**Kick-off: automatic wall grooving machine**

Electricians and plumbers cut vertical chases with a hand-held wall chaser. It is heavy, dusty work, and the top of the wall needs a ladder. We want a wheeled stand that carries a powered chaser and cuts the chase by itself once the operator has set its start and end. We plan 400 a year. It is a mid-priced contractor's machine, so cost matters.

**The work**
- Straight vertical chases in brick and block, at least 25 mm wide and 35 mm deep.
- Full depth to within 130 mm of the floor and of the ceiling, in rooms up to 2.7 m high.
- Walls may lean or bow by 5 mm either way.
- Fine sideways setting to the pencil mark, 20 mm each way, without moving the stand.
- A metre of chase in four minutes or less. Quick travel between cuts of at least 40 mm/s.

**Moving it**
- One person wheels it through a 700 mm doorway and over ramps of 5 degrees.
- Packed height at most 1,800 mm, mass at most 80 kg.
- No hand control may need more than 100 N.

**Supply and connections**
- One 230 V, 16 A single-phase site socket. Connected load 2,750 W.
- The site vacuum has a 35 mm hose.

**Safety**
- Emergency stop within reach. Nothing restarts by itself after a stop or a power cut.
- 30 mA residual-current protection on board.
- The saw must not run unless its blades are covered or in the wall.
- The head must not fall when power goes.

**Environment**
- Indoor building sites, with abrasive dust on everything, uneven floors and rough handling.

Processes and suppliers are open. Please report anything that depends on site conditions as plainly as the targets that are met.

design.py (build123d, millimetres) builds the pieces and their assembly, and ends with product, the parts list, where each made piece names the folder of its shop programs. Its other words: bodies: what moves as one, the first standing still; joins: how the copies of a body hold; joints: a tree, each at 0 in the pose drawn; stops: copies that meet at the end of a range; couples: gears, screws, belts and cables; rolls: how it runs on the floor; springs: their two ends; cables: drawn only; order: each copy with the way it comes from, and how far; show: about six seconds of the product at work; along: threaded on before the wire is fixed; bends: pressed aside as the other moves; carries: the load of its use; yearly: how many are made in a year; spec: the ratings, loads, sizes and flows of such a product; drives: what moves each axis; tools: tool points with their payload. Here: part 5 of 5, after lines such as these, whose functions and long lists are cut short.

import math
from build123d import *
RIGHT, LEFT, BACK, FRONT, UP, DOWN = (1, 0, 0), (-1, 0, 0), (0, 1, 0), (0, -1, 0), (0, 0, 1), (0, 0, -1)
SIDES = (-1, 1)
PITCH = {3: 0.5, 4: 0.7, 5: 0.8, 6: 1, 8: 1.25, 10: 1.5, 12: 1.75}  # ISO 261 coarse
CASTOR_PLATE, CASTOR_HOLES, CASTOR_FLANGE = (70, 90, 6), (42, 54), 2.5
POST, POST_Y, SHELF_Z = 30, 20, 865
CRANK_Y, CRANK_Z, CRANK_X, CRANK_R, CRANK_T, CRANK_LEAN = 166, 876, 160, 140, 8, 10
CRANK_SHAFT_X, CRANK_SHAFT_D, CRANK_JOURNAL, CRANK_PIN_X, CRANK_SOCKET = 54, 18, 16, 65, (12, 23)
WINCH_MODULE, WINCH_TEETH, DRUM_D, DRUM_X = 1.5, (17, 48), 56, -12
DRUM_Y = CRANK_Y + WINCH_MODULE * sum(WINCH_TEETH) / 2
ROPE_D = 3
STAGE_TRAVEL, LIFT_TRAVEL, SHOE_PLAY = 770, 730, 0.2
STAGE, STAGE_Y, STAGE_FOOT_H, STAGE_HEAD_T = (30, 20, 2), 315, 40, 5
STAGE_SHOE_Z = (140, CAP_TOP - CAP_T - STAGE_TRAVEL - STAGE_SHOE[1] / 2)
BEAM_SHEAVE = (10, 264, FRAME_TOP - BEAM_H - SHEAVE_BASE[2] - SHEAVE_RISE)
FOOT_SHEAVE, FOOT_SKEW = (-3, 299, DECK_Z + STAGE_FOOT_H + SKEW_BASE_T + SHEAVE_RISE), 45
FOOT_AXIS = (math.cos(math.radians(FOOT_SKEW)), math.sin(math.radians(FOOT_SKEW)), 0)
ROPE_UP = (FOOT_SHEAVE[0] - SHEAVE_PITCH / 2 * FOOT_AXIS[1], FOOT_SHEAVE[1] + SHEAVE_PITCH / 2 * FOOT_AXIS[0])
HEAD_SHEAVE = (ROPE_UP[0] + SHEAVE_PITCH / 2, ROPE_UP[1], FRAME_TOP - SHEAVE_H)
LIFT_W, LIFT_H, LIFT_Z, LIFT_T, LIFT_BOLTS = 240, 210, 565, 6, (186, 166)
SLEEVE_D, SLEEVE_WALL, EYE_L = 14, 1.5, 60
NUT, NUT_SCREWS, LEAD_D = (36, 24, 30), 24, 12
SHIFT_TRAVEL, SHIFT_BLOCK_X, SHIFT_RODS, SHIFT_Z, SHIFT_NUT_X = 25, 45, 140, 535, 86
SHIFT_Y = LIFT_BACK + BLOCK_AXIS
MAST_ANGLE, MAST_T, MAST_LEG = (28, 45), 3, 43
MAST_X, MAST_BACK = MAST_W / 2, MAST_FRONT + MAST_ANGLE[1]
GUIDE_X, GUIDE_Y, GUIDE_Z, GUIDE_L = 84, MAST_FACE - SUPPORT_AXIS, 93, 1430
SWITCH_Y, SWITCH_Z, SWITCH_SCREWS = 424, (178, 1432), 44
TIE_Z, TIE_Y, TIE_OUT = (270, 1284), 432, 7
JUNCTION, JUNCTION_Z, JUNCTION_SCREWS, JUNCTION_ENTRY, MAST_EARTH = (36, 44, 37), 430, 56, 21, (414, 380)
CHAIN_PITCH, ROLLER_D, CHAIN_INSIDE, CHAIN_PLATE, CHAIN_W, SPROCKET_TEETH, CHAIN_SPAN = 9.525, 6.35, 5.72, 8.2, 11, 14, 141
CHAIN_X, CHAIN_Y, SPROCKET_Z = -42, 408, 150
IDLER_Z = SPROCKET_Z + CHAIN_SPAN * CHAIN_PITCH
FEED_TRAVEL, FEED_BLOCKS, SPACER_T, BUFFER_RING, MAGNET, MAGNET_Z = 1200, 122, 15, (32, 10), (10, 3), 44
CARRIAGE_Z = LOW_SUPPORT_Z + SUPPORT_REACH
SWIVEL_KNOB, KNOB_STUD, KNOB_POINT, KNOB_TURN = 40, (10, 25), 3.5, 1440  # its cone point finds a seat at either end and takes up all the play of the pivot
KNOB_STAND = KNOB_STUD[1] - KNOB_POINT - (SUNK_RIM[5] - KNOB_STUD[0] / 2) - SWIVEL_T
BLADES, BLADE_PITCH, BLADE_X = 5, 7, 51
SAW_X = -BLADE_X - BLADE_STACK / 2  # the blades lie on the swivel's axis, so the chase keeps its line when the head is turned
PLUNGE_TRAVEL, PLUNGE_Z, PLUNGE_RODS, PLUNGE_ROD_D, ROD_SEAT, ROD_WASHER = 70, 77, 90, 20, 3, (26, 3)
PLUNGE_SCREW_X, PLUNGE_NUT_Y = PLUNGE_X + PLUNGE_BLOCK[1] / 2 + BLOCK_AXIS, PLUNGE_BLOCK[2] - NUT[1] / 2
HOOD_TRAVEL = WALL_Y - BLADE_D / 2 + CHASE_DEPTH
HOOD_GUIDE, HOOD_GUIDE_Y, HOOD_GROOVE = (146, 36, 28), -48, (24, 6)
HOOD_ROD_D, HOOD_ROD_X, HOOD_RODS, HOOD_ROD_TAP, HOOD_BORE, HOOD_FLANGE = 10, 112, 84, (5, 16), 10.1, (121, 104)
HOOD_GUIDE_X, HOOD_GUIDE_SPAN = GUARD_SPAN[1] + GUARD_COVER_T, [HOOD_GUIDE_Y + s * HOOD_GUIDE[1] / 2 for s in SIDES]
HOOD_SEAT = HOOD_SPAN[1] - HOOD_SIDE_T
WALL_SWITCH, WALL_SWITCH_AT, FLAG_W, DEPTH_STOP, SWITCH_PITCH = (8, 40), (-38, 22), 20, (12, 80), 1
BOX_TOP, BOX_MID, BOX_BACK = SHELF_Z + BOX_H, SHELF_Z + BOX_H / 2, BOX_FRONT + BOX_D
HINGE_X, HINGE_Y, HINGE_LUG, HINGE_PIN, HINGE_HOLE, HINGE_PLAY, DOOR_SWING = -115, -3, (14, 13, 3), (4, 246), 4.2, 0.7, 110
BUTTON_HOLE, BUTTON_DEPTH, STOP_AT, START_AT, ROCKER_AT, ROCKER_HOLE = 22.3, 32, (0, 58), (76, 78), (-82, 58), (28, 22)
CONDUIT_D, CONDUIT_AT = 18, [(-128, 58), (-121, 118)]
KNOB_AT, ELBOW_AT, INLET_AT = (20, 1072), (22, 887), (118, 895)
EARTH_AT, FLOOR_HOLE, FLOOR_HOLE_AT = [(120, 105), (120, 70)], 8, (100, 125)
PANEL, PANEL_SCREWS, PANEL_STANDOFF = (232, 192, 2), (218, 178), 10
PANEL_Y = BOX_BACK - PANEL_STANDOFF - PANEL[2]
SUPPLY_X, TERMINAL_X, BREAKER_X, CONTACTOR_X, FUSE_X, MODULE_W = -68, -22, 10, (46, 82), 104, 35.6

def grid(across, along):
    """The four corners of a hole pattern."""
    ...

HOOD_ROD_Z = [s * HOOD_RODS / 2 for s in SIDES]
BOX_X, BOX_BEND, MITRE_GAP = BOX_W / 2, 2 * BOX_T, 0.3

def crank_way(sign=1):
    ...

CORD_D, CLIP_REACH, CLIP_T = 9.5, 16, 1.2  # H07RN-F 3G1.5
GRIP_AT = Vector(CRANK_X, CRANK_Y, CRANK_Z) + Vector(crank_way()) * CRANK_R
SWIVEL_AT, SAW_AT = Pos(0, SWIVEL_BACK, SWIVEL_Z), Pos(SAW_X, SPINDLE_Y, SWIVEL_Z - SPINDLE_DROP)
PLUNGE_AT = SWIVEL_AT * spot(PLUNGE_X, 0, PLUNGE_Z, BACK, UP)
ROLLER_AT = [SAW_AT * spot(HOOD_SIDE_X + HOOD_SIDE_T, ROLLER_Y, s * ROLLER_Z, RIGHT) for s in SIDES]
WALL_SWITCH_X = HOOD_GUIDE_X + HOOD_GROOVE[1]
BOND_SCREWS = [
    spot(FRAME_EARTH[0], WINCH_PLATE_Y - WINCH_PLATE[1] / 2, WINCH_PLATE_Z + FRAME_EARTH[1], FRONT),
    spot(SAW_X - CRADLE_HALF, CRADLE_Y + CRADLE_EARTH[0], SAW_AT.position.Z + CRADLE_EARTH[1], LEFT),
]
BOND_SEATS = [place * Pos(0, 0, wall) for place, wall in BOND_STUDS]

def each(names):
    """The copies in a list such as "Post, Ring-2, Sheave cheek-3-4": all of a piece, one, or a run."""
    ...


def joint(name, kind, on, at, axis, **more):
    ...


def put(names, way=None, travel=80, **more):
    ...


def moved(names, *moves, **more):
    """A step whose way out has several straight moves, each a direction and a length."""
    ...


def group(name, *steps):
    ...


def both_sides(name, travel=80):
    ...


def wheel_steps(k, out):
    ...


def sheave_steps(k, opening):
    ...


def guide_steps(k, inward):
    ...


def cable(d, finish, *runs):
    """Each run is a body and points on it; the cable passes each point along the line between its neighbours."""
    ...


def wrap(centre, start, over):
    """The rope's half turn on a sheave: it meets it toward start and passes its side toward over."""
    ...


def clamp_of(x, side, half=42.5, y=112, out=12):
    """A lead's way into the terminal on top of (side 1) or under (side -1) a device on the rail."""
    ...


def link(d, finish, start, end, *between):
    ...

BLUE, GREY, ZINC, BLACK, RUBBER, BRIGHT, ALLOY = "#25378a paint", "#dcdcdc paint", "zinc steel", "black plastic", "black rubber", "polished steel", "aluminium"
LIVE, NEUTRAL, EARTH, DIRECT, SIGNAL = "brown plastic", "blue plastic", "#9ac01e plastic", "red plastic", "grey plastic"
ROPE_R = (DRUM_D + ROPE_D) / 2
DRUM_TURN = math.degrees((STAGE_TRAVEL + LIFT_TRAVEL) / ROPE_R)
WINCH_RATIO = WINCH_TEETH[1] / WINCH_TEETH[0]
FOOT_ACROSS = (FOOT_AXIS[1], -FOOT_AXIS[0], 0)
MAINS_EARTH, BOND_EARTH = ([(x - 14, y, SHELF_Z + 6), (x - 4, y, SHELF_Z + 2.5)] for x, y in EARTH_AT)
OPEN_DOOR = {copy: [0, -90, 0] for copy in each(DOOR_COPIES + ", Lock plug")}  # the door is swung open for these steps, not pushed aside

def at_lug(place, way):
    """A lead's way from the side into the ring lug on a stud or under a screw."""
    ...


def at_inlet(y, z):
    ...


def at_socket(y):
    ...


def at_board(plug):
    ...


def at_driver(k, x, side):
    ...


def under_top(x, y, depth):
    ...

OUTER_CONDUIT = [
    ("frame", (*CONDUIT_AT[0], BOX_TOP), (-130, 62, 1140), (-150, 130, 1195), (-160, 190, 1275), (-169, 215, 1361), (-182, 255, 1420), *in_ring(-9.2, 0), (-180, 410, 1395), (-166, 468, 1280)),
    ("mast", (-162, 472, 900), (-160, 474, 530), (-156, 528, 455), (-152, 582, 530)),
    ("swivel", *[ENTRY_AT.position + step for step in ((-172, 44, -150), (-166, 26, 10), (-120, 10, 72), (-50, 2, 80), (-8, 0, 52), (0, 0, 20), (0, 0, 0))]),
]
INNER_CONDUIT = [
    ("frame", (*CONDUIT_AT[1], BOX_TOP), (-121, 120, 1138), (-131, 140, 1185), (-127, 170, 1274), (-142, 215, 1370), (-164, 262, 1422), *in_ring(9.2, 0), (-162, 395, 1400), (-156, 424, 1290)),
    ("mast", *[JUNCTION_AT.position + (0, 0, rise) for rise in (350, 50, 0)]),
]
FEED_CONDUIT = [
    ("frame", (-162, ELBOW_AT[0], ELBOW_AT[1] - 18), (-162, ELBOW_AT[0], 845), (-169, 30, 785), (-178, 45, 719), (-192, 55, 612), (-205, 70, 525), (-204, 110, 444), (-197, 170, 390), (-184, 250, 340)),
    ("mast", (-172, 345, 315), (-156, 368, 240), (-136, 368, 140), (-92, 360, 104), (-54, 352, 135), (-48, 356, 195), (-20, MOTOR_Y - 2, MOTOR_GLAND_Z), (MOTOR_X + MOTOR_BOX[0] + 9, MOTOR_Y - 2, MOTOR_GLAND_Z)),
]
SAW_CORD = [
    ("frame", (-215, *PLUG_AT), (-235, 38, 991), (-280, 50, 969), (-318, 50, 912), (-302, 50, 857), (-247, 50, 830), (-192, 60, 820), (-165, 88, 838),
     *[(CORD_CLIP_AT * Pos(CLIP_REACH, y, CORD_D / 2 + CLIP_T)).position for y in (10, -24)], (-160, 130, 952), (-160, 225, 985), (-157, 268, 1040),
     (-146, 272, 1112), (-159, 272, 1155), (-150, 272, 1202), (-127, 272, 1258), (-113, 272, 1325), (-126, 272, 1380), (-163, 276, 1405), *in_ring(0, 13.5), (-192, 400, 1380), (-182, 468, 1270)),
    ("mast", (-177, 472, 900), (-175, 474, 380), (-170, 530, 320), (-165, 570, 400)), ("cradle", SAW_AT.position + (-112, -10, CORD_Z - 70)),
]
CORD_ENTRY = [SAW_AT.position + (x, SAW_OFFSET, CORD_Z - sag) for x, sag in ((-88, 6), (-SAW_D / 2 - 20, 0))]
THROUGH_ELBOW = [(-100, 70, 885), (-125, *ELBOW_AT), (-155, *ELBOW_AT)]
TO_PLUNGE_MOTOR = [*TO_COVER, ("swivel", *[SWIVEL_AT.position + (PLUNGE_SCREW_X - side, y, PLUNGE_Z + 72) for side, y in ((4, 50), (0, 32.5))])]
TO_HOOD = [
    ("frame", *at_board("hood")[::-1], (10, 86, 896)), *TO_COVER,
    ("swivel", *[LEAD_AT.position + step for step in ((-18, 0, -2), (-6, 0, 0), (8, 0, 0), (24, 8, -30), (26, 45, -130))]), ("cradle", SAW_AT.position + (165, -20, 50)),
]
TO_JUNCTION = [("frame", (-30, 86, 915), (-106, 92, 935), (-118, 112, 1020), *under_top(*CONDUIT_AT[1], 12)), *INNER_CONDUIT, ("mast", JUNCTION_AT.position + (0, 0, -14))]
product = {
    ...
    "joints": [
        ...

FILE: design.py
        joint("crank", "hinge", "frame", (CRANK_SHAFT_X, CRANK_Y, CRANK_Z), RIGHT, range=[0, DRUM_TURN * WINCH_RATIO], holds_by=["Winch frame-1", "Winch pinion-1"]),
        joint("grip", "hinge", "crank", GRIP_AT, RIGHT),
        joint("drum", "hinge", "frame", (DRUM_X, DRUM_Y, CRANK_Z), RIGHT),
        joint("stage", "slide", "frame", (0, STAGE_Y, STAGE_SHOE_Z[0]), UP, range=[0, STAGE_TRAVEL]),
        joint("lift", "slide", "stage", (0, STAGE_Y, LIFT_Z), UP, range=[0, LIFT_TRAVEL]),
        joint("beam sheave", "hinge", "frame", BEAM_SHEAVE, BACK), joint("foot sheave", "hinge", "stage", FOOT_SHEAVE, FOOT_AXIS), joint("head sheave", "hinge", "stage", HEAD_SHEAVE, BACK),
        joint("shift", "slide", "lift", (0, SHIFT_Y, LIFT_Z), RIGHT, moves="mast", range=[-SHIFT_TRAVEL, SHIFT_TRAVEL]),
        joint("shift screw", "hinge", "mast", (MAST_X, SHIFT_Y, SHIFT_Z), RIGHT, range=[s * 360 * SHIFT_TRAVEL / PITCH[LEAD_D] for s in SIDES]),
        joint("feed", "slide", "mast", (0, GUIDE_Y, CARRIAGE_Z), UP, moves="carriage", range=[-FEED_TRAVEL / 2, FEED_TRAVEL / 2]),
        joint("sprocket", "hinge", "mast", (CHAIN_X, CHAIN_Y, SPROCKET_Z), RIGHT), joint("idler", "hinge", "mast", (CHAIN_X, CHAIN_Y, IDLER_Z), RIGHT),
        joint("swivel", "hinge", "carriage", SWIVEL_AT.position, FRONT, range=[0, 180], after={"swivel knob": KNOB_TURN}, holds_by=["Swivel knob-1", "Carriage plate-1"]),
        joint("swivel knob", "screw", "swivel", SWIVEL_AT.position + (GUIDE_X, 0, 0), BACK, pitch=PITCH[KNOB_STUD[0]], range=[0, 360 * (KNOB_STUD[1] - KNOB_STAND) / PITCH[KNOB_STUD[0]]], comes_out=True),
        joint("plunge", "slide", "swivel", PLUNGE_AT.position, BACK, moves="cradle", range=[0, PLUNGE_TRAVEL]),
        joint("plunge screw", "hinge", "swivel", SWIVEL_AT.position + (PLUNGE_SCREW_X, 0, PLUNGE_Z), BACK),
        joint("spindle", "hinge", "cradle", SAW_AT.position, RIGHT),
        # While the saw is drawn back, the upper rod's tail meets the swivel plate after 4, so no hand can push the hood off the blades
        joint("hood", "slide", "cradle", SAW_AT.position + (HOOD_ROD_X, HOOD_GUIDE_Y, 0), FRONT, range=[0, HOOD_TRAVEL], after={"plunge": PLUNGE_TRAVEL}, holds_by="load"),
        *[joint(f"{side} roller", "hinge", "hood", place.position, RIGHT) for place, side in zip(ROLLER_AT, ("lower", "upper"))],
    ],
    "stops": [{"joint": name, "at": at, "between": each(between)} for name, at, between in (
        ("stage", 0, "Stage foot, Cross rail-2"), ("stage", STAGE_TRAVEL, "Stage shoe-2, Stop cap-1"), ("lift", 0, "Lift shoe-1, Stop lug-1"), ("lift", LIFT_TRAVEL, "Lift shoe-2, Stop lug-2"),
        ("shift", -SHIFT_TRAVEL, "Shift stop nut-1, Lead nut-1"), ("shift", SHIFT_TRAVEL, "Shift stop nut-2, Lead nut-1"),
        ("feed", -FEED_TRAVEL / 2, "Feed block-1, Buffer ring-1"), ("feed", FEED_TRAVEL / 2, "Feed block-2, Buffer ring-3"),
        ("swivel", 0, "Swivel stop, Carriage plate"), ("swivel", 180, "Swivel stop, Carriage plate"), ("hood", 0, "Hood washer-1, Hood guide"), ("hood", HOOD_TRAVEL, "Hood side, Depth stop"),
        ("plunge", 0, "Plunge block, Swivel plate"), ("plunge", PLUNGE_TRAVEL, "Plunge block, Rod washer-1"), ("door", 0, "Door, Door strike"),
        ("door", DOOR_SWING, "Door, Box shell"),  # the check cord comes taut a few degrees sooner and takes the force
    )],
    "couples": [
        {"follows": "drum", "drive": "crank", "ratio": -1 / WINCH_RATIO, "between": each("Winch drum, Winch pinion")},
        {"follows": "stage", "drive": "drum", "ratio": -STAGE_TRAVEL / DRUM_TURN, "between": each("Sheave pin-2, Winch drum"), "cable": True},
        {"follows": "lift", "drive": "drum", "ratio": -LIFT_TRAVEL / DRUM_TURN, "between": each("Rope eye, Winch drum"), "cable": True},
        {"follows": "shift", "drive": "shift screw", "ratio": PITCH[LEAD_D] / 360, "between": each("Lead nut-1, Shift screw")},
        {"follows": "sprocket", "drive": "feed", "ratio": 360 / (SPROCKET_TEETH * CHAIN_PITCH), "between": each("Sprocket, Chain clamp"), "belt": "Chain-1"},
        {"follows": "idler", "drive": "sprocket", "between": each("Idler, Sprocket"), "belt": "Chain-1"},
        {"follows": "plunge screw", "drive": "plunge", "ratio": -360 / PITCH[LEAD_D], "between": each("Plunge screw, Lead nut-2")},
    ],
    "springs": [{"copy": copy, "from": ["cradle", list(SAW_AT.position + (HOOD_ROD_X, HOOD_GUIDE_SPAN[1], z))], "to": ["hood", list(SAW_AT.position + (HOOD_ROD_X, HOOD_SEAT, z))]}
                for copy, z in zip(each("Hood spring"), HOOD_ROD_Z)],
    "bends": [[brush, "Saw head-1"] for brush in each("Slot brush")],  # the bristles part round the spindle's neck
    # The work: a chase 30 wide and up to 40 deep.
    #   The slide waits 11 out, and the stand is rolled up until the hood's rollers meet the wall, 640 from the front rail; then the castors are braked.
    #   The rocker runs the carriage to the chase's end, the start pad marks it by the feed's encoder, and the rocker runs it to the beginning.
    #   The next press plunges until the wall switch lets the saw start, plunges on to the depth stop and feeds to the mark, both slower as the saw's current rises,
    #   then draws the saw back into its hood and stops it. A press during the cut ends it in the same order.
    #   The plunge keeps the depth stop's switch just closed, so it follows a wall that leans or bows by 11 either way.
    #   The blades lead. Blades down, they cut downward from 500 to 95 above the floor; blades up, they cut upward from 500 to 1490, or to 2990 with the mast raised.
    #   The cut asks up to 200 N along the wall and pushes the stand off it with about 70 N, the hood's springs with 28 N more; with the head's weight the feed pulls 350 N.
    #   Cut so, the castors carry about 180 N at least and their brakes hold the push; the depth stop and the rollers keep the stand from tipping toward the wall.
    #   Raised, the mast is cranked against a ceiling of up to 3085 with 350 N (80 N at the grip), and the rubber pad holds twice that push.
    #   The rope pulls 500 N with the shoes' friction (45 N at the grip). 200 N at the grip pull it with 2.2 kN, which beams and stops are sized for;
    #   a sheave then carries 4.4 kN, and its bearing is rated for 8.
    #   It is moved with the mast down and the head parked blades down, 80 above the floor as the frame is. So it stands a slope of 10 degrees; raised, only one of 3.5.
    "drives": [
        {"joint": "feed", "by": each("Feed motor, Feed shaft"), "rated": 700, "peak": 900, "speed": 50, "brake": True},
        {"joint": "plunge", "by": each("Plunge motor, Plunge screw"), "rated": 400, "peak": 790, "speed": 4.7},
        {"joint": "spindle", "by": each("Saw head, Saw spindle"), "rated": 3.3, "peak": 6, "speed": 39000},
    ],
    "tools": [{"on": "Blade-3", "at": list(SAW_AT.position - (SAW_X, 0, 0)), "payload_kg": 20}],
    "rolls": {"along": list(BACK), "wheels": [["left wheel", "Tyre-1"], ["right wheel", "Tyre-2"]]},  # the castors swing into line and roll too
    # Supply rails
    #   230 V, 16 A: inlet, breaker, main contactor, in 1.5 mm2. It feeds the power supply (1.2 A) and, through the saw contactor and the socket, the saw (11 A, cord H07RN-F 3G1.5).
    #   230 V, 2 A: control fuse, stop button, then the start pad's second contact beside the main contactor's holding contact, and that contactor's coil.
    #   24 V, 10 A: power supply, terminal strip. It feeds both motor drivers and the sequence board (1 A with the brake, the hood's switches and the saw contactor's coil).
    #   5 V, 0.1 A: the sequence board's regulator, for its controller, the knob and the encoders.
    # Loads and inputs
    #   Feed motor (6 A, limited to about 8, where it stalls at 900 N): motor driver 1; its brake (0.3 A): the board's brake output; its encoder, zeroed on the lower limit switch: the board's height input;
    #   all through the elbow and the 12 mm conduit.
    #   Plunge motor (1.5 A, limited to 3): motor driver 2; its encoder, zeroed on the rear stop: the board's encoder input; both through the outer conduit.
    #   Limit switches: the board's switch inputs and, by its tracks, the limit inputs of motor driver 1; through the inner conduit and the junction box.
    #   Wall switch and depth stop: the board's hood inputs, through the outer conduit. The wall switch feeds the saw contactor's coil, so the saw runs only with its hood on a wall.
    #   Start pad, rocker and speed knob: the board's panel inputs. Saw contactor: the board's coil output; its current sensor: the board's analogue input.
    #   No two of the board's plugs have the same series and pin count, so each lead fits its own header only.
    #   Stop button: it drops the main contactor, which cuts saw and drives and lets the brake fall in. After that, or a power cut, all stays dead until the start pad is pressed.
    # Earth: inlet, socket and supply on the box's first stud; door, trolley and mast on its second; the cradle by the third core of the saw's cord.
    "cables": [
        cable(ROPE_D, "steel", ("drum", *[(DRUM_X - 22 + 0.8 * k, DRUM_Y + ROPE_R * math.cos(k * math.pi / 2), CRANK_Z + ROPE_R * math.sin(k * math.pi / 2)) for k in range(1, 12)]),
              ("frame", (DRUM_X - 12, DRUM_Y + ROPE_R, CRANK_Z), (DRUM_X - 11, DRUM_Y + ROPE_R + 2, CRANK_Z + 40), *wrap(BEAM_SHEAVE, LEFT, UP)),
              ("stage", *wrap(FOOT_SHEAVE, FOOT_ACROSS, DOWN), *wrap(HEAD_SHEAVE, LEFT, UP)), ("lift", (0, ROPE_UP[1], LIFT_Z + EYE_L + 20), (0, ROPE_UP[1], LIFT_Z + EYE_L))),
        cable(CONDUIT_D, BLACK, *OUTER_CONDUIT), cable(CONDUIT_D, BLACK, *INNER_CONDUIT), cable(12, RUBBER, *FEED_CONDUIT), cable(CORD_D, RUBBER, *SAW_CORD, ("cradle", *CORD_ENTRY)),
        cable(5, DIRECT, ("frame", *at_driver(0, -14, -1)[::-1], *THROUGH_ELBOW), *FEED_CONDUIT),
        cable(3, SIGNAL, ("frame", *at_board("brake")[::-1], (0, 84, 884), *THROUGH_ELBOW), *FEED_CONDUIT),
        cable(3, SIGNAL, ("frame", *at_board("height")[::-1], (70, 84, 900), (0, 78, 888), *THROUGH_ELBOW), *FEED_CONDUIT),
        cable(5, DIRECT, ("frame", *at_driver(1, -14, -1)[::-1]), *TO_PLUNGE_MOTOR), cable(4, SIGNAL, ("frame", *at_board("encoder")[::-1], (10, 92, 890)), *TO_PLUNGE_MOTOR),
        cable(4, SIGNAL, *TO_HOOD, ("cradle", *[SAW_AT.position + (WALL_SWITCH_X + WALL_SWITCH[1] + out, WALL_SWITCH_AT[0], WALL_SWITCH_AT[1] + rise) for out, rise in ((12, 2), (0, 0))])),
        cable(3, SIGNAL, *TO_HOOD, ("cradle", *[SAW_AT.position + (HOOD_ROD_X + out, y, rise) for out, y, rise in ((36, -64, 12), (14, -79, 2), (0, -68, 0), (0, HOOD_SEAT - HOOD_TRAVEL - DEPTH_STOP[1], 0))])),
        cable(5, SIGNAL, ("frame", *at_board("limits")[::-1]), *TO_JUNCTION, ("mast", (-167, SWITCH_Y, JUNCTION_Z - 6))),
        *[cable(6, "white plastic", ("mast", (-163, SWITCH_Y + s * 4, JUNCTION_Z - 9), (-150, SWITCH_Y, JUNCTION_Z + s * 3.2), (-137, SWITCH_Y, JUNCTION_Z + s * 3.2), (-130, TIE_Y, JUNCTION_Z + s * 40),
                                     *[(MAST_T - MAST_X + TIE_OUT, TIE_Y, tie + s * along) for along in (-30, 6)], (-128, SWITCH_Y, z - s * 60), (-128, SWITCH_Y, z - s * 43)))
          for s, z, tie in zip(SIDES, SWITCH_Z, TIE_Z)],
        cable(2, "white fabric", ("door", *at_lug(BOND_SEATS[2], BACK)[::-1]), ("frame", (-40, 30, 872), (-92, 58, 870), (-40, 88, 870), (70, 92, 872), (104, 114, 888),
                                                                           (PANEL_SCREWS[0] / 2, PANEL_Y - 1, BOX_MID - PANEL_SCREWS[1] / 2 - 4))),  # the door's check cord
        cable(3, EARTH, ("door", *at_lug(BOND_SEATS[1], BACK)[::-1]), ("frame", (-102, 32, 902), (-106, 58, 882), (-60, 62, 876), (40, 62, 874), *BOND_EARTH)),
        link(3, EARTH, BOND_EARTH, at_lug(BOND_SCREWS[0], UP), (96, 100, 885), (*FLOOR_HOLE_AT, SHELF_Z + 8), (*FLOOR_HOLE_AT, SHELF_Z - 4)),
        cable(3, EARTH, ("frame", *BOND_EARTH[::-1], (40, 76, 880)), *TO_JUNCTION,
              ("mast", (-148, SWITCH_Y - 4.5, JUNCTION_Z), (-134, SWITCH_Y - 4.5, JUNCTION_Z), (-129, MAST_EARTH[0], JUNCTION_Z - 18), *at_lug(BOND_SEATS[0], UP))),
        cable(3, EARTH, *SAW_CORD, ("cradle", CORD_ENTRY[0] + (6, 0, -2), CORD_ENTRY[1] + (-4, 0, -30), *at_lug(BOND_SCREWS[1], UP))),
        *[link(3, colour, at_inlet(3 * s, -2), clamp_of(BREAKER_X + 9 * s, -1), (-112, 96 + 2 * s, 900), (-20, 94 + 2 * s, 950)) for s, colour in zip(SIDES, (LIVE, NEUTRAL))],
        *[link(3, colour, clamp_of(BREAKER_X + 9 * s, 1, y=112 + 4 * s), clamp_of(CONTACTOR_X[0] + 9 * s, 1, y=112 + 4 * s)) for s, colour in zip(SIDES, (LIVE, NEUTRAL))],
        *[link(3, colour, clamp_of(CONTACTOR_X[0] + 9 * s, -1, y=100 + 3 * s, out=8), clamp_of(CONTACTOR_X[1] + 9 * s, -1, y=100 + 3 * s, out=8)) for s, colour in zip(SIDES, (LIVE, NEUTRAL))],
        *[link(3, colour, clamp_of(CONTACTOR_X[0] + 9 * s, -1, y=92), clamp_of(SUPPLY_X + 6 + 6 * s, -1, 62.5, 40), (0, 62 + 3 * s, 945)) for s, colour in zip(SIDES, (LIVE, NEUTRAL))],
        *[link(3, colour, clamp_of(CONTACTOR_X[1] + 9 * s, 1, y=100), at_socket(4 * s), (60, 30 + 3 * s, 1065), (-30, 10 + 2 * s, 1040), (-110, 12 + 2 * s, 995)) for s, colour in zip(SIDES, (LIVE, NEUTRAL))],
        link(3, EARTH, at_inlet(0, 4), MAINS_EARTH, (-110, 100, 880), (0, 100, 874)),
        link(3, EARTH, at_socket(0), MAINS_EARTH, (-122, 50, 940), (-90, 70, 880), (20, 90, 874)),
        link(3, EARTH, clamp_of(SUPPLY_X - 12, -1, 62.5, 40), MAINS_EARTH, (-60, 60, 890), (30, 80, 874)),
        link(3, LIVE, clamp_of(BREAKER_X - 9, 1, y=94), clamp_of(FUSE_X, 1, 30, 116), (30, 90, 1086), (90, 100, 1086)),
        link(2, LIVE, clamp_of(FUSE_X, -1, 30, 116), under_top(STOP_AT[0] - 5, STOP_AT[1], BUTTON_DEPTH), (114, 84, 985), (100, 52, 1040), (20, 46, 1062)),
        link(2, LIVE, under_top(STOP_AT[0] + 5, STOP_AT[1], BUTTON_DEPTH), under_top(START_AT[0] - 6, START_AT[1], BUTTON_DEPTH), (38, 62, 1068)),
        link(2, LIVE, under_top(START_AT[0] + 6, START_AT[1], BUTTON_DEPTH), clamp_of(CONTACTOR_X[0] - 9, 1, y=94), (60, 86, 1072)),
        link(2, LIVE, under_top(STOP_AT[0] + 5, STOP_AT[1] + 4, BUTTON_DEPTH), clamp_of(CONTACTOR_X[0], 1, y=104), (28, 84, 1076)),
        link(2, LIVE, clamp_of(CONTACTOR_X[0], -1, y=94), clamp_of(CONTACTOR_X[0] - 9, 1, y=94), (42, 68, 985), (40, 68, 1055)),
        link(2, NEUTRAL, clamp_of(BREAKER_X + 9, 1, y=100), clamp_of(CONTACTOR_X[0] + 9, 1, y=100)),
        *[link(2.5, colour, clamp_of(SUPPLY_X + 6 + 6 * s, 1, 62.5, 96), clamp_of(TERMINAL_X + 6 * s, 1, 25, 118), (TERMINAL_X + 6 * s, 110, 1090)) for s, colour in zip(SIDES, (DIRECT, BLACK))],
        *[link(5, DIRECT, clamp_of(TERMINAL_X - 8 + 8 * k, -1, 25, 118), at_driver(k, 14, 1), *[(-36, 112, 950)] * (1 - k)) for k in range(2)],
        link(4, DIRECT, clamp_of(TERMINAL_X + 8, -1, 25, 118), at_board("supply"), (-8, 104, 965)),
        *[link(4, SIGNAL, at_board(plug), at_driver(k, 14, -1), (0, 98 + 5 * k, 895)) for k, plug in enumerate(("feed", "plunge"))],

        link(4, SIGNAL, at_board("saw"), clamp_of(CONTACTOR_X[1], -1, y=92)),
        link(4, SIGNAL, at_board("start"), under_top(*START_AT, BUTTON_DEPTH), (110, 80, 975), (108, 64, 1050)),
        link(4, SIGNAL, at_board("rocker"), under_top(*ROCKER_AT, 17), (50, 44, 975), (-10, 24, 1050), (-40, 14, 1085)),
        link(4, SIGNAL, at_board("knob"), [(-120, *KNOB_AT), (18 - BOX_X, *KNOB_AT)], (30, 40, 970), (-36, 12, 1020), (-100, 12, 1062)),
    ],
    # Trolley, stage, mast and box are each welded whole and then coated, with clinch nuts and studs already in and masked; the coating isn't a step here
    "order": [
        put("Front rail"), put("Side rail", BACK), put("Cross rail", UP), put("Corner tube", UP), put("Castor plate", DOWN, 40), *both_sides("Stub axle"),
        put("Post, Upright", UP), put("Shelf bar", FRONT), put("Shelf rail", UP), put("Top beam", UP), *both_sides("Beam cap"), put("Beam pad", DOWN),
        put("Ring-1, Ring-3, Box lug-1, Peg", LEFT), put("Ring-2, Ring-4, Box lug-2, Crank lug", RIGHT), put("Winch plate", UP),
        put("Stop cap stud-1-2", RIGHT, 40), put("Stop cap stud-3-4", LEFT, 40), put("Lug washer-4", FRONT, 40), put("Earth screw-1", FRONT, 40),
        put("Tube plug-1", LEFT), put("Tube plug-2", RIGHT), put("Tube plug-3-6", BACK, 40),
        *[put(f"Castor top-{k}, Castor fork-{k}, Castor wheel-{k}", FRONT, 180) for k in (1, 2)], *[moved(f"Castor bolt-{k + 1}", (DOWN, 8.5), ((0, math.copysign(1, y), 0), 70), (DOWN, 80)) for k, (x, y) in enumerate(2 * grid(*CASTOR_HOLES))],
        *wheel_steps(1, LEFT), *wheel_steps(2, RIGHT),
        put("Handle bar, Handle end", FRONT), put("Handle screw", BACK),
        put("Winch shim", UP), put("Winch frame, Winch pinion, Winch drum", UP, 120), put("Winch washer", DOWN), put("Winch bolt", DOWN),
        put("Crank shaft", RIGHT, 140), put("Crank pin", crank_way()), put("Crank bush", RIGHT), put("Crank arm", RIGHT), put("Crank washer", RIGHT), put("Crank nut", RIGHT), put("Grip spindle, Grip", RIGHT),
        group("beam block", put("Sheave base"), put("Sheave cheek-1-2", DOWN), *sheave_steps(1, DOWN)), put("@beam block", DOWN), put("Beam screw", DOWN),
        group("stage", put("Stage foot"), *both_sides("Stage channel"), put("Stage head", UP), put("Foot pad", UP), put("Head cheek", DOWN), *both_sides("Shoe pad"),
              put("Stop lug-1-2", RIGHT), put("Stop lug-3-4", LEFT), *sheave_steps(3, DOWN), *both_sides("Shoe shim"), *both_sides("Stage shoe"), *both_sides("Shoe screw")),
        put("@stage", UP, 1400),
        group("foot block", put("Skew base"), put("Sheave cheek-3-4", UP), *sheave_steps(2, UP)), put("@foot block", UP), put("Foot screw", UP),
        group("left cap", put("Stop cap-1"), put("Cable ring", LEFT), put("Ring grommet", FRONT)), put("@left cap", LEFT), put("Stop cap-2", RIGHT), *both_sides("Stop cap nut"),
        put("Lift shoe-1-2", RIGHT, 70), put("Lift shoe-3-4", LEFT, 70), put("Shoe sleeve", FRONT),
        group("back plate", put("Back plate"), put("Shift block, Lead nut-1", BACK), put("Shift block screw", FRONT), put("Shift nut screw", BACK),
              group("shift screw", put("Shift screw"), put("Shift handle", RIGHT), *[put(name, LEFT, 130) for name in ("Shift bush", "Shift washer", "Shift stop nut-1")]),
              put("@shift screw", RIGHT, 130), put("Shift stop nut-2", LEFT, 40)),
        put("@back plate", BACK, 130),
        put("Rope sleeve", FRONT), put("Rope eye", FRONT), put("Lift plate", FRONT), put("Lift bolt", FRONT), put("Lift nut", BACK),
        put("Rope washer", FRONT), put("Rope bolt", FRONT), put("Rope nut", BACK),
        group("mast", put("Mast foot"), put("Left mast side, Right mast side", UP), put("Mast head", UP), *both_sides("Shift cheek"), put("Tapped ear, Plain ear", FRONT), put("Motor bracket", FRONT, 120),
              put("Support stud", BACK), put("Lug stud-1", LEFT), put("Lug washer-1", RIGHT, 40), put("Lug nut-1", RIGHT, 40), put("Mast grommet, Cable tie", RIGHT, 40),
              group("ceiling bar", put("Ceiling bar"), put("Ceiling boss", UP)), put("@ceiling bar", UP), put("Ceiling bolt", UP), put("Ceiling nut", DOWN),
              group("ceiling foot", put("Ceiling stud, Ceiling pad"), put("Ceiling jam nut", DOWN)), put("@ceiling foot", UP),
              put("Limit switch", RIGHT, 40), put("Limit switch screw", LEFT, 40), put("Junction box", LEFT), put("Junction screw", LEFT), put("Conduit fitting-4", UP),
              *guide_steps(2, LEFT), moved("Feed motor, Feed shaft", (RIGHT, 34), (FRONT, 150)), put("Feed gland", LEFT), put("Blind gland", RIGHT),
              put("Feed motor washer", LEFT, 40), put("Feed motor screw", LEFT, 40), put("Sprocket key", UP, 30),
              moved("Sprocket", (LEFT, 30), (FRONT, 120)), put("Sprocket screw", FRONT),
              put("Idler, Idler hub", FRONT), put("Idler spacer", RIGHT, 40), put("Idler bolt", RIGHT, 60), put("Chain", in_place="wound"),  # laid round both wheels and closed with its spring link
              *guide_steps(1, RIGHT), moved("Magnet", (LEFT, 5), (FRONT, 80)),
              group("carriage", put("Carriage plate"), put("Block spacer, Chain clamp", FRONT), put("Carriage screw", BACK)),
              put("@carriage", BACK), put("Feed block screw", BACK), moved("Clamp cap", (FRONT, 8), (RIGHT, 40), (FRONT, 90)), put("Chain clamp screw", FRONT, 120),
              group("swivel", put("Swivel plate"), put("Pivot pin", BACK), put("Swivel stop", FRONT), put("Plunge motor, Plunge screw", BACK), put("Plunge rod", BACK), put("Plunge motor screw, Rod screw", FRONT)),
              put("@swivel", BACK), put("Pivot washer", FRONT, 120), put("Pivot nut", FRONT, 120), put("Swivel knob", BACK)),
        put("@mast", BACK, 200), put("Shift rod", RIGHT, 300), *both_sides("Shift rod washer"), *both_sides("Shift rod screw"),
        group("cradle", put("Cradle"), put("Lug washer-5", LEFT), put("Earth screw-2", LEFT), put("Saw head, Saw motor, Saw spindle", FRONT, 160), put("Saw shim", FRONT, 100), *both_sides("Saw screw"),
              group("plunge block", put("Plunge block"), put("Plunge bush-1-2", FRONT), put("Plunge bush-3-4", BACK)), put("@plunge block", RIGHT), put("Plunge block screw", RIGHT),
              put("Lead nut-2", RIGHT), put("Plunge nut screw", RIGHT),
              *[put(name, RIGHT) for k in range(1, BLADES + 1) for name in (f"Blade-{k}", f"Blade spacer-{k}" if k < BLADES else "Blade nut")], put("Guard cover", RIGHT),
              group("hood guide", put("Hood guide"), group("depth stop", put("Depth stop"), put("Depth nut", FRONT)), put("@depth stop", BACK), put("Wall switch", RIGHT), put("Switch nut", RIGHT)),
              put("@hood guide", RIGHT), put("Guard screw", RIGHT),
              group("hood", put("Hood"), put("Hood side", RIGHT), put("Hood skirt", BACK), *[moved(f"Slot brush-{k}", (RIGHT, 5), (FRONT, 70)) for k in (1, 2)],
                    put("Roller hub, Hood roller", RIGHT), put("Roller screw", RIGHT), put("Hood rod", FRONT), put("Hood rod screw-1-2", BACK), put("Hood spring", FRONT, 160)),
              put("@hood", BACK, 200), put("Hood washer", FRONT), put("Hood rod screw-3-4", FRONT)),
        put("@cradle", BACK, 200), put("Rod washer", BACK),
        group("cover", put("Plunge cover"), put("Cover grommet", RIGHT), put("Conduit fitting-1", UP), moved("Gland nut-5", (DOWN, 15), (LEFT, 80))), put("@cover", BACK, 200), put("Rod bolt", BACK),
        group("box",
              group("shell", put("Box shell"), put("Box nut-1, Socket nut", RIGHT, 40), put("Box nut-2", LEFT, 40), put("Panel standoff", BACK)), put("@shell"),
              group("floor", put("Box floor"), put("Box nut-3-4", UP), put("Earth stud", DOWN)), put("@floor", DOWN), put("Box top", UP),
              moved("Hinge lug-1", (BACK, 20), (UP, 40), (FRONT, 80)), moved("Hinge lug-2", (BACK, 20), (DOWN, 40), (FRONT, 80)), moved("Door strike", (LEFT, 40), (FRONT, 80)),
              *[moved(name, (UP, 40), (LEFT, 40), (FRONT, 160)) for name in ("Earth washer", "Earth nut")],
              put("Floor grommet", DOWN), put("Socket grommet", LEFT), put("Blanking plug-2", RIGHT),
              group("panel", put("Mounting plate"), put("Board standoff, Panel nut", BACK), put("Device rail, Motor driver", FRONT), put("Rail screw, Driver screw", FRONT), put("Sequence board", FRONT), put("Board screw", FRONT),
                    *[put(name, FRONT) for name in ("Power supply", "Terminal strip", "Breaker", "Main contactor", "Saw contactor", "Control fuse")]),
              put("@panel", FRONT, 180), put("Panel screw", FRONT, 180),
              put("Stop collar, Stop mushroom", UP), put("Start housing, Start pad", UP), put("Rocker body, Rocker", UP), put("Conduit fitting-2-3", UP),
              *[moved(f"Ring nut-{k}", (DOWN, 33), (FRONT, 130)) for k in (1, 2)], moved("Gland nut-1", (DOWN, 60), (FRONT, 50), (RIGHT, 30), (FRONT, 80)),
              moved("Gland nut-2", (DOWN, 60), (FRONT, 112), (RIGHT, 20), (FRONT, 60)),
              put("Mains inlet, Cable elbow, Speed knob, Socket", LEFT), *[moved(f"Gland nut-{k}", (RIGHT, 34), (UP, 24), (FRONT, 180)) for k in (3, 4)],
              moved("Knob nut", (RIGHT, 34), (FRONT, 80)), put("Socket screw", LEFT),
              moved("Side seal-1", (BACK, 14), (RIGHT, 40), (FRONT, 50)), moved("Side seal-2", (BACK, 3), (LEFT, 40), (FRONT, 50)),
              *[moved(f"Cross seal-{k}", (BACK, 3), (way, 30), (FRONT, 50)) for k, way in ((1, UP), (2, DOWN))],
              group("door", put("Door"), put("Lug stud-2-3", DOWN), *[moved(name, (UP, 15), (BACK, 40)) for name in ("Lug washer-2-3", "Lug nut-2-3")],
                    put("Lock body, Lock plug", FRONT), put("Lock ring", BACK)), put("@door", FRONT),
              put("Hinge pin", DOWN, 260), put("Blanking plug-1", DOWN),
              *[moved(name, (BACK, 12), (LEFT, 40), (FRONT, 50), aside=OPEN_DOOR) for name in ("Lock cam", "Cam washer", "Cam screw")]),
        put("@box", UP, 120), put("Cord clip", LEFT), *both_sides("Box side bolt"), put("Box floor screw", DOWN), put("Saw plug", LEFT),
    ],
    "show": [
        {"move": {"shift screw": 3600, "feed": -190, "plunge": PLUNGE_TRAVEL - HOOD_TRAVEL}, "seconds": 0.7},
        {"move": {"plunge": PLUNGE_TRAVEL, "hood": HOOD_TRAVEL, "spindle": 1080}, "seconds": 0.6, "steady": True},
        {"move": {"feed": -590, "spindle": 3240}, "seconds": 1, "steady": True},
        {"move": {"plunge": 0, "hood": 0, "spindle": 3960, "swivel knob": KNOB_TURN}, "seconds": 0.4, "steady": True},
        {"move": {"crank": DRUM_TURN * WINCH_RATIO / 2, "beam sheave": -2400, "foot sheave": 1200, "head sheave": -1200, "swivel": 180}, "seconds": 1.4},
        {"move": {"plunge": PLUNGE_TRAVEL, "hood": HOOD_TRAVEL, "spindle": 4860, "swivel knob": 0}, "seconds": 0.5, "steady": True},
        {"move": {"feed": 580, "spindle": 7560}, "seconds": 1.5, "steady": True},
        {"move": {"plunge": 0, "hood": 0, "spindle": 8280}, "seconds": 0.4, "steady": True},
    ],
    "carries": [{"on": ["Saw head-1"], "newtons": 200}, {"on": ["Ceiling stud-1"], "newtons": 350}],
    "spec": {"grams": 65000, "volts": 230, "watts": 2750},  # the mass is an estimate
}
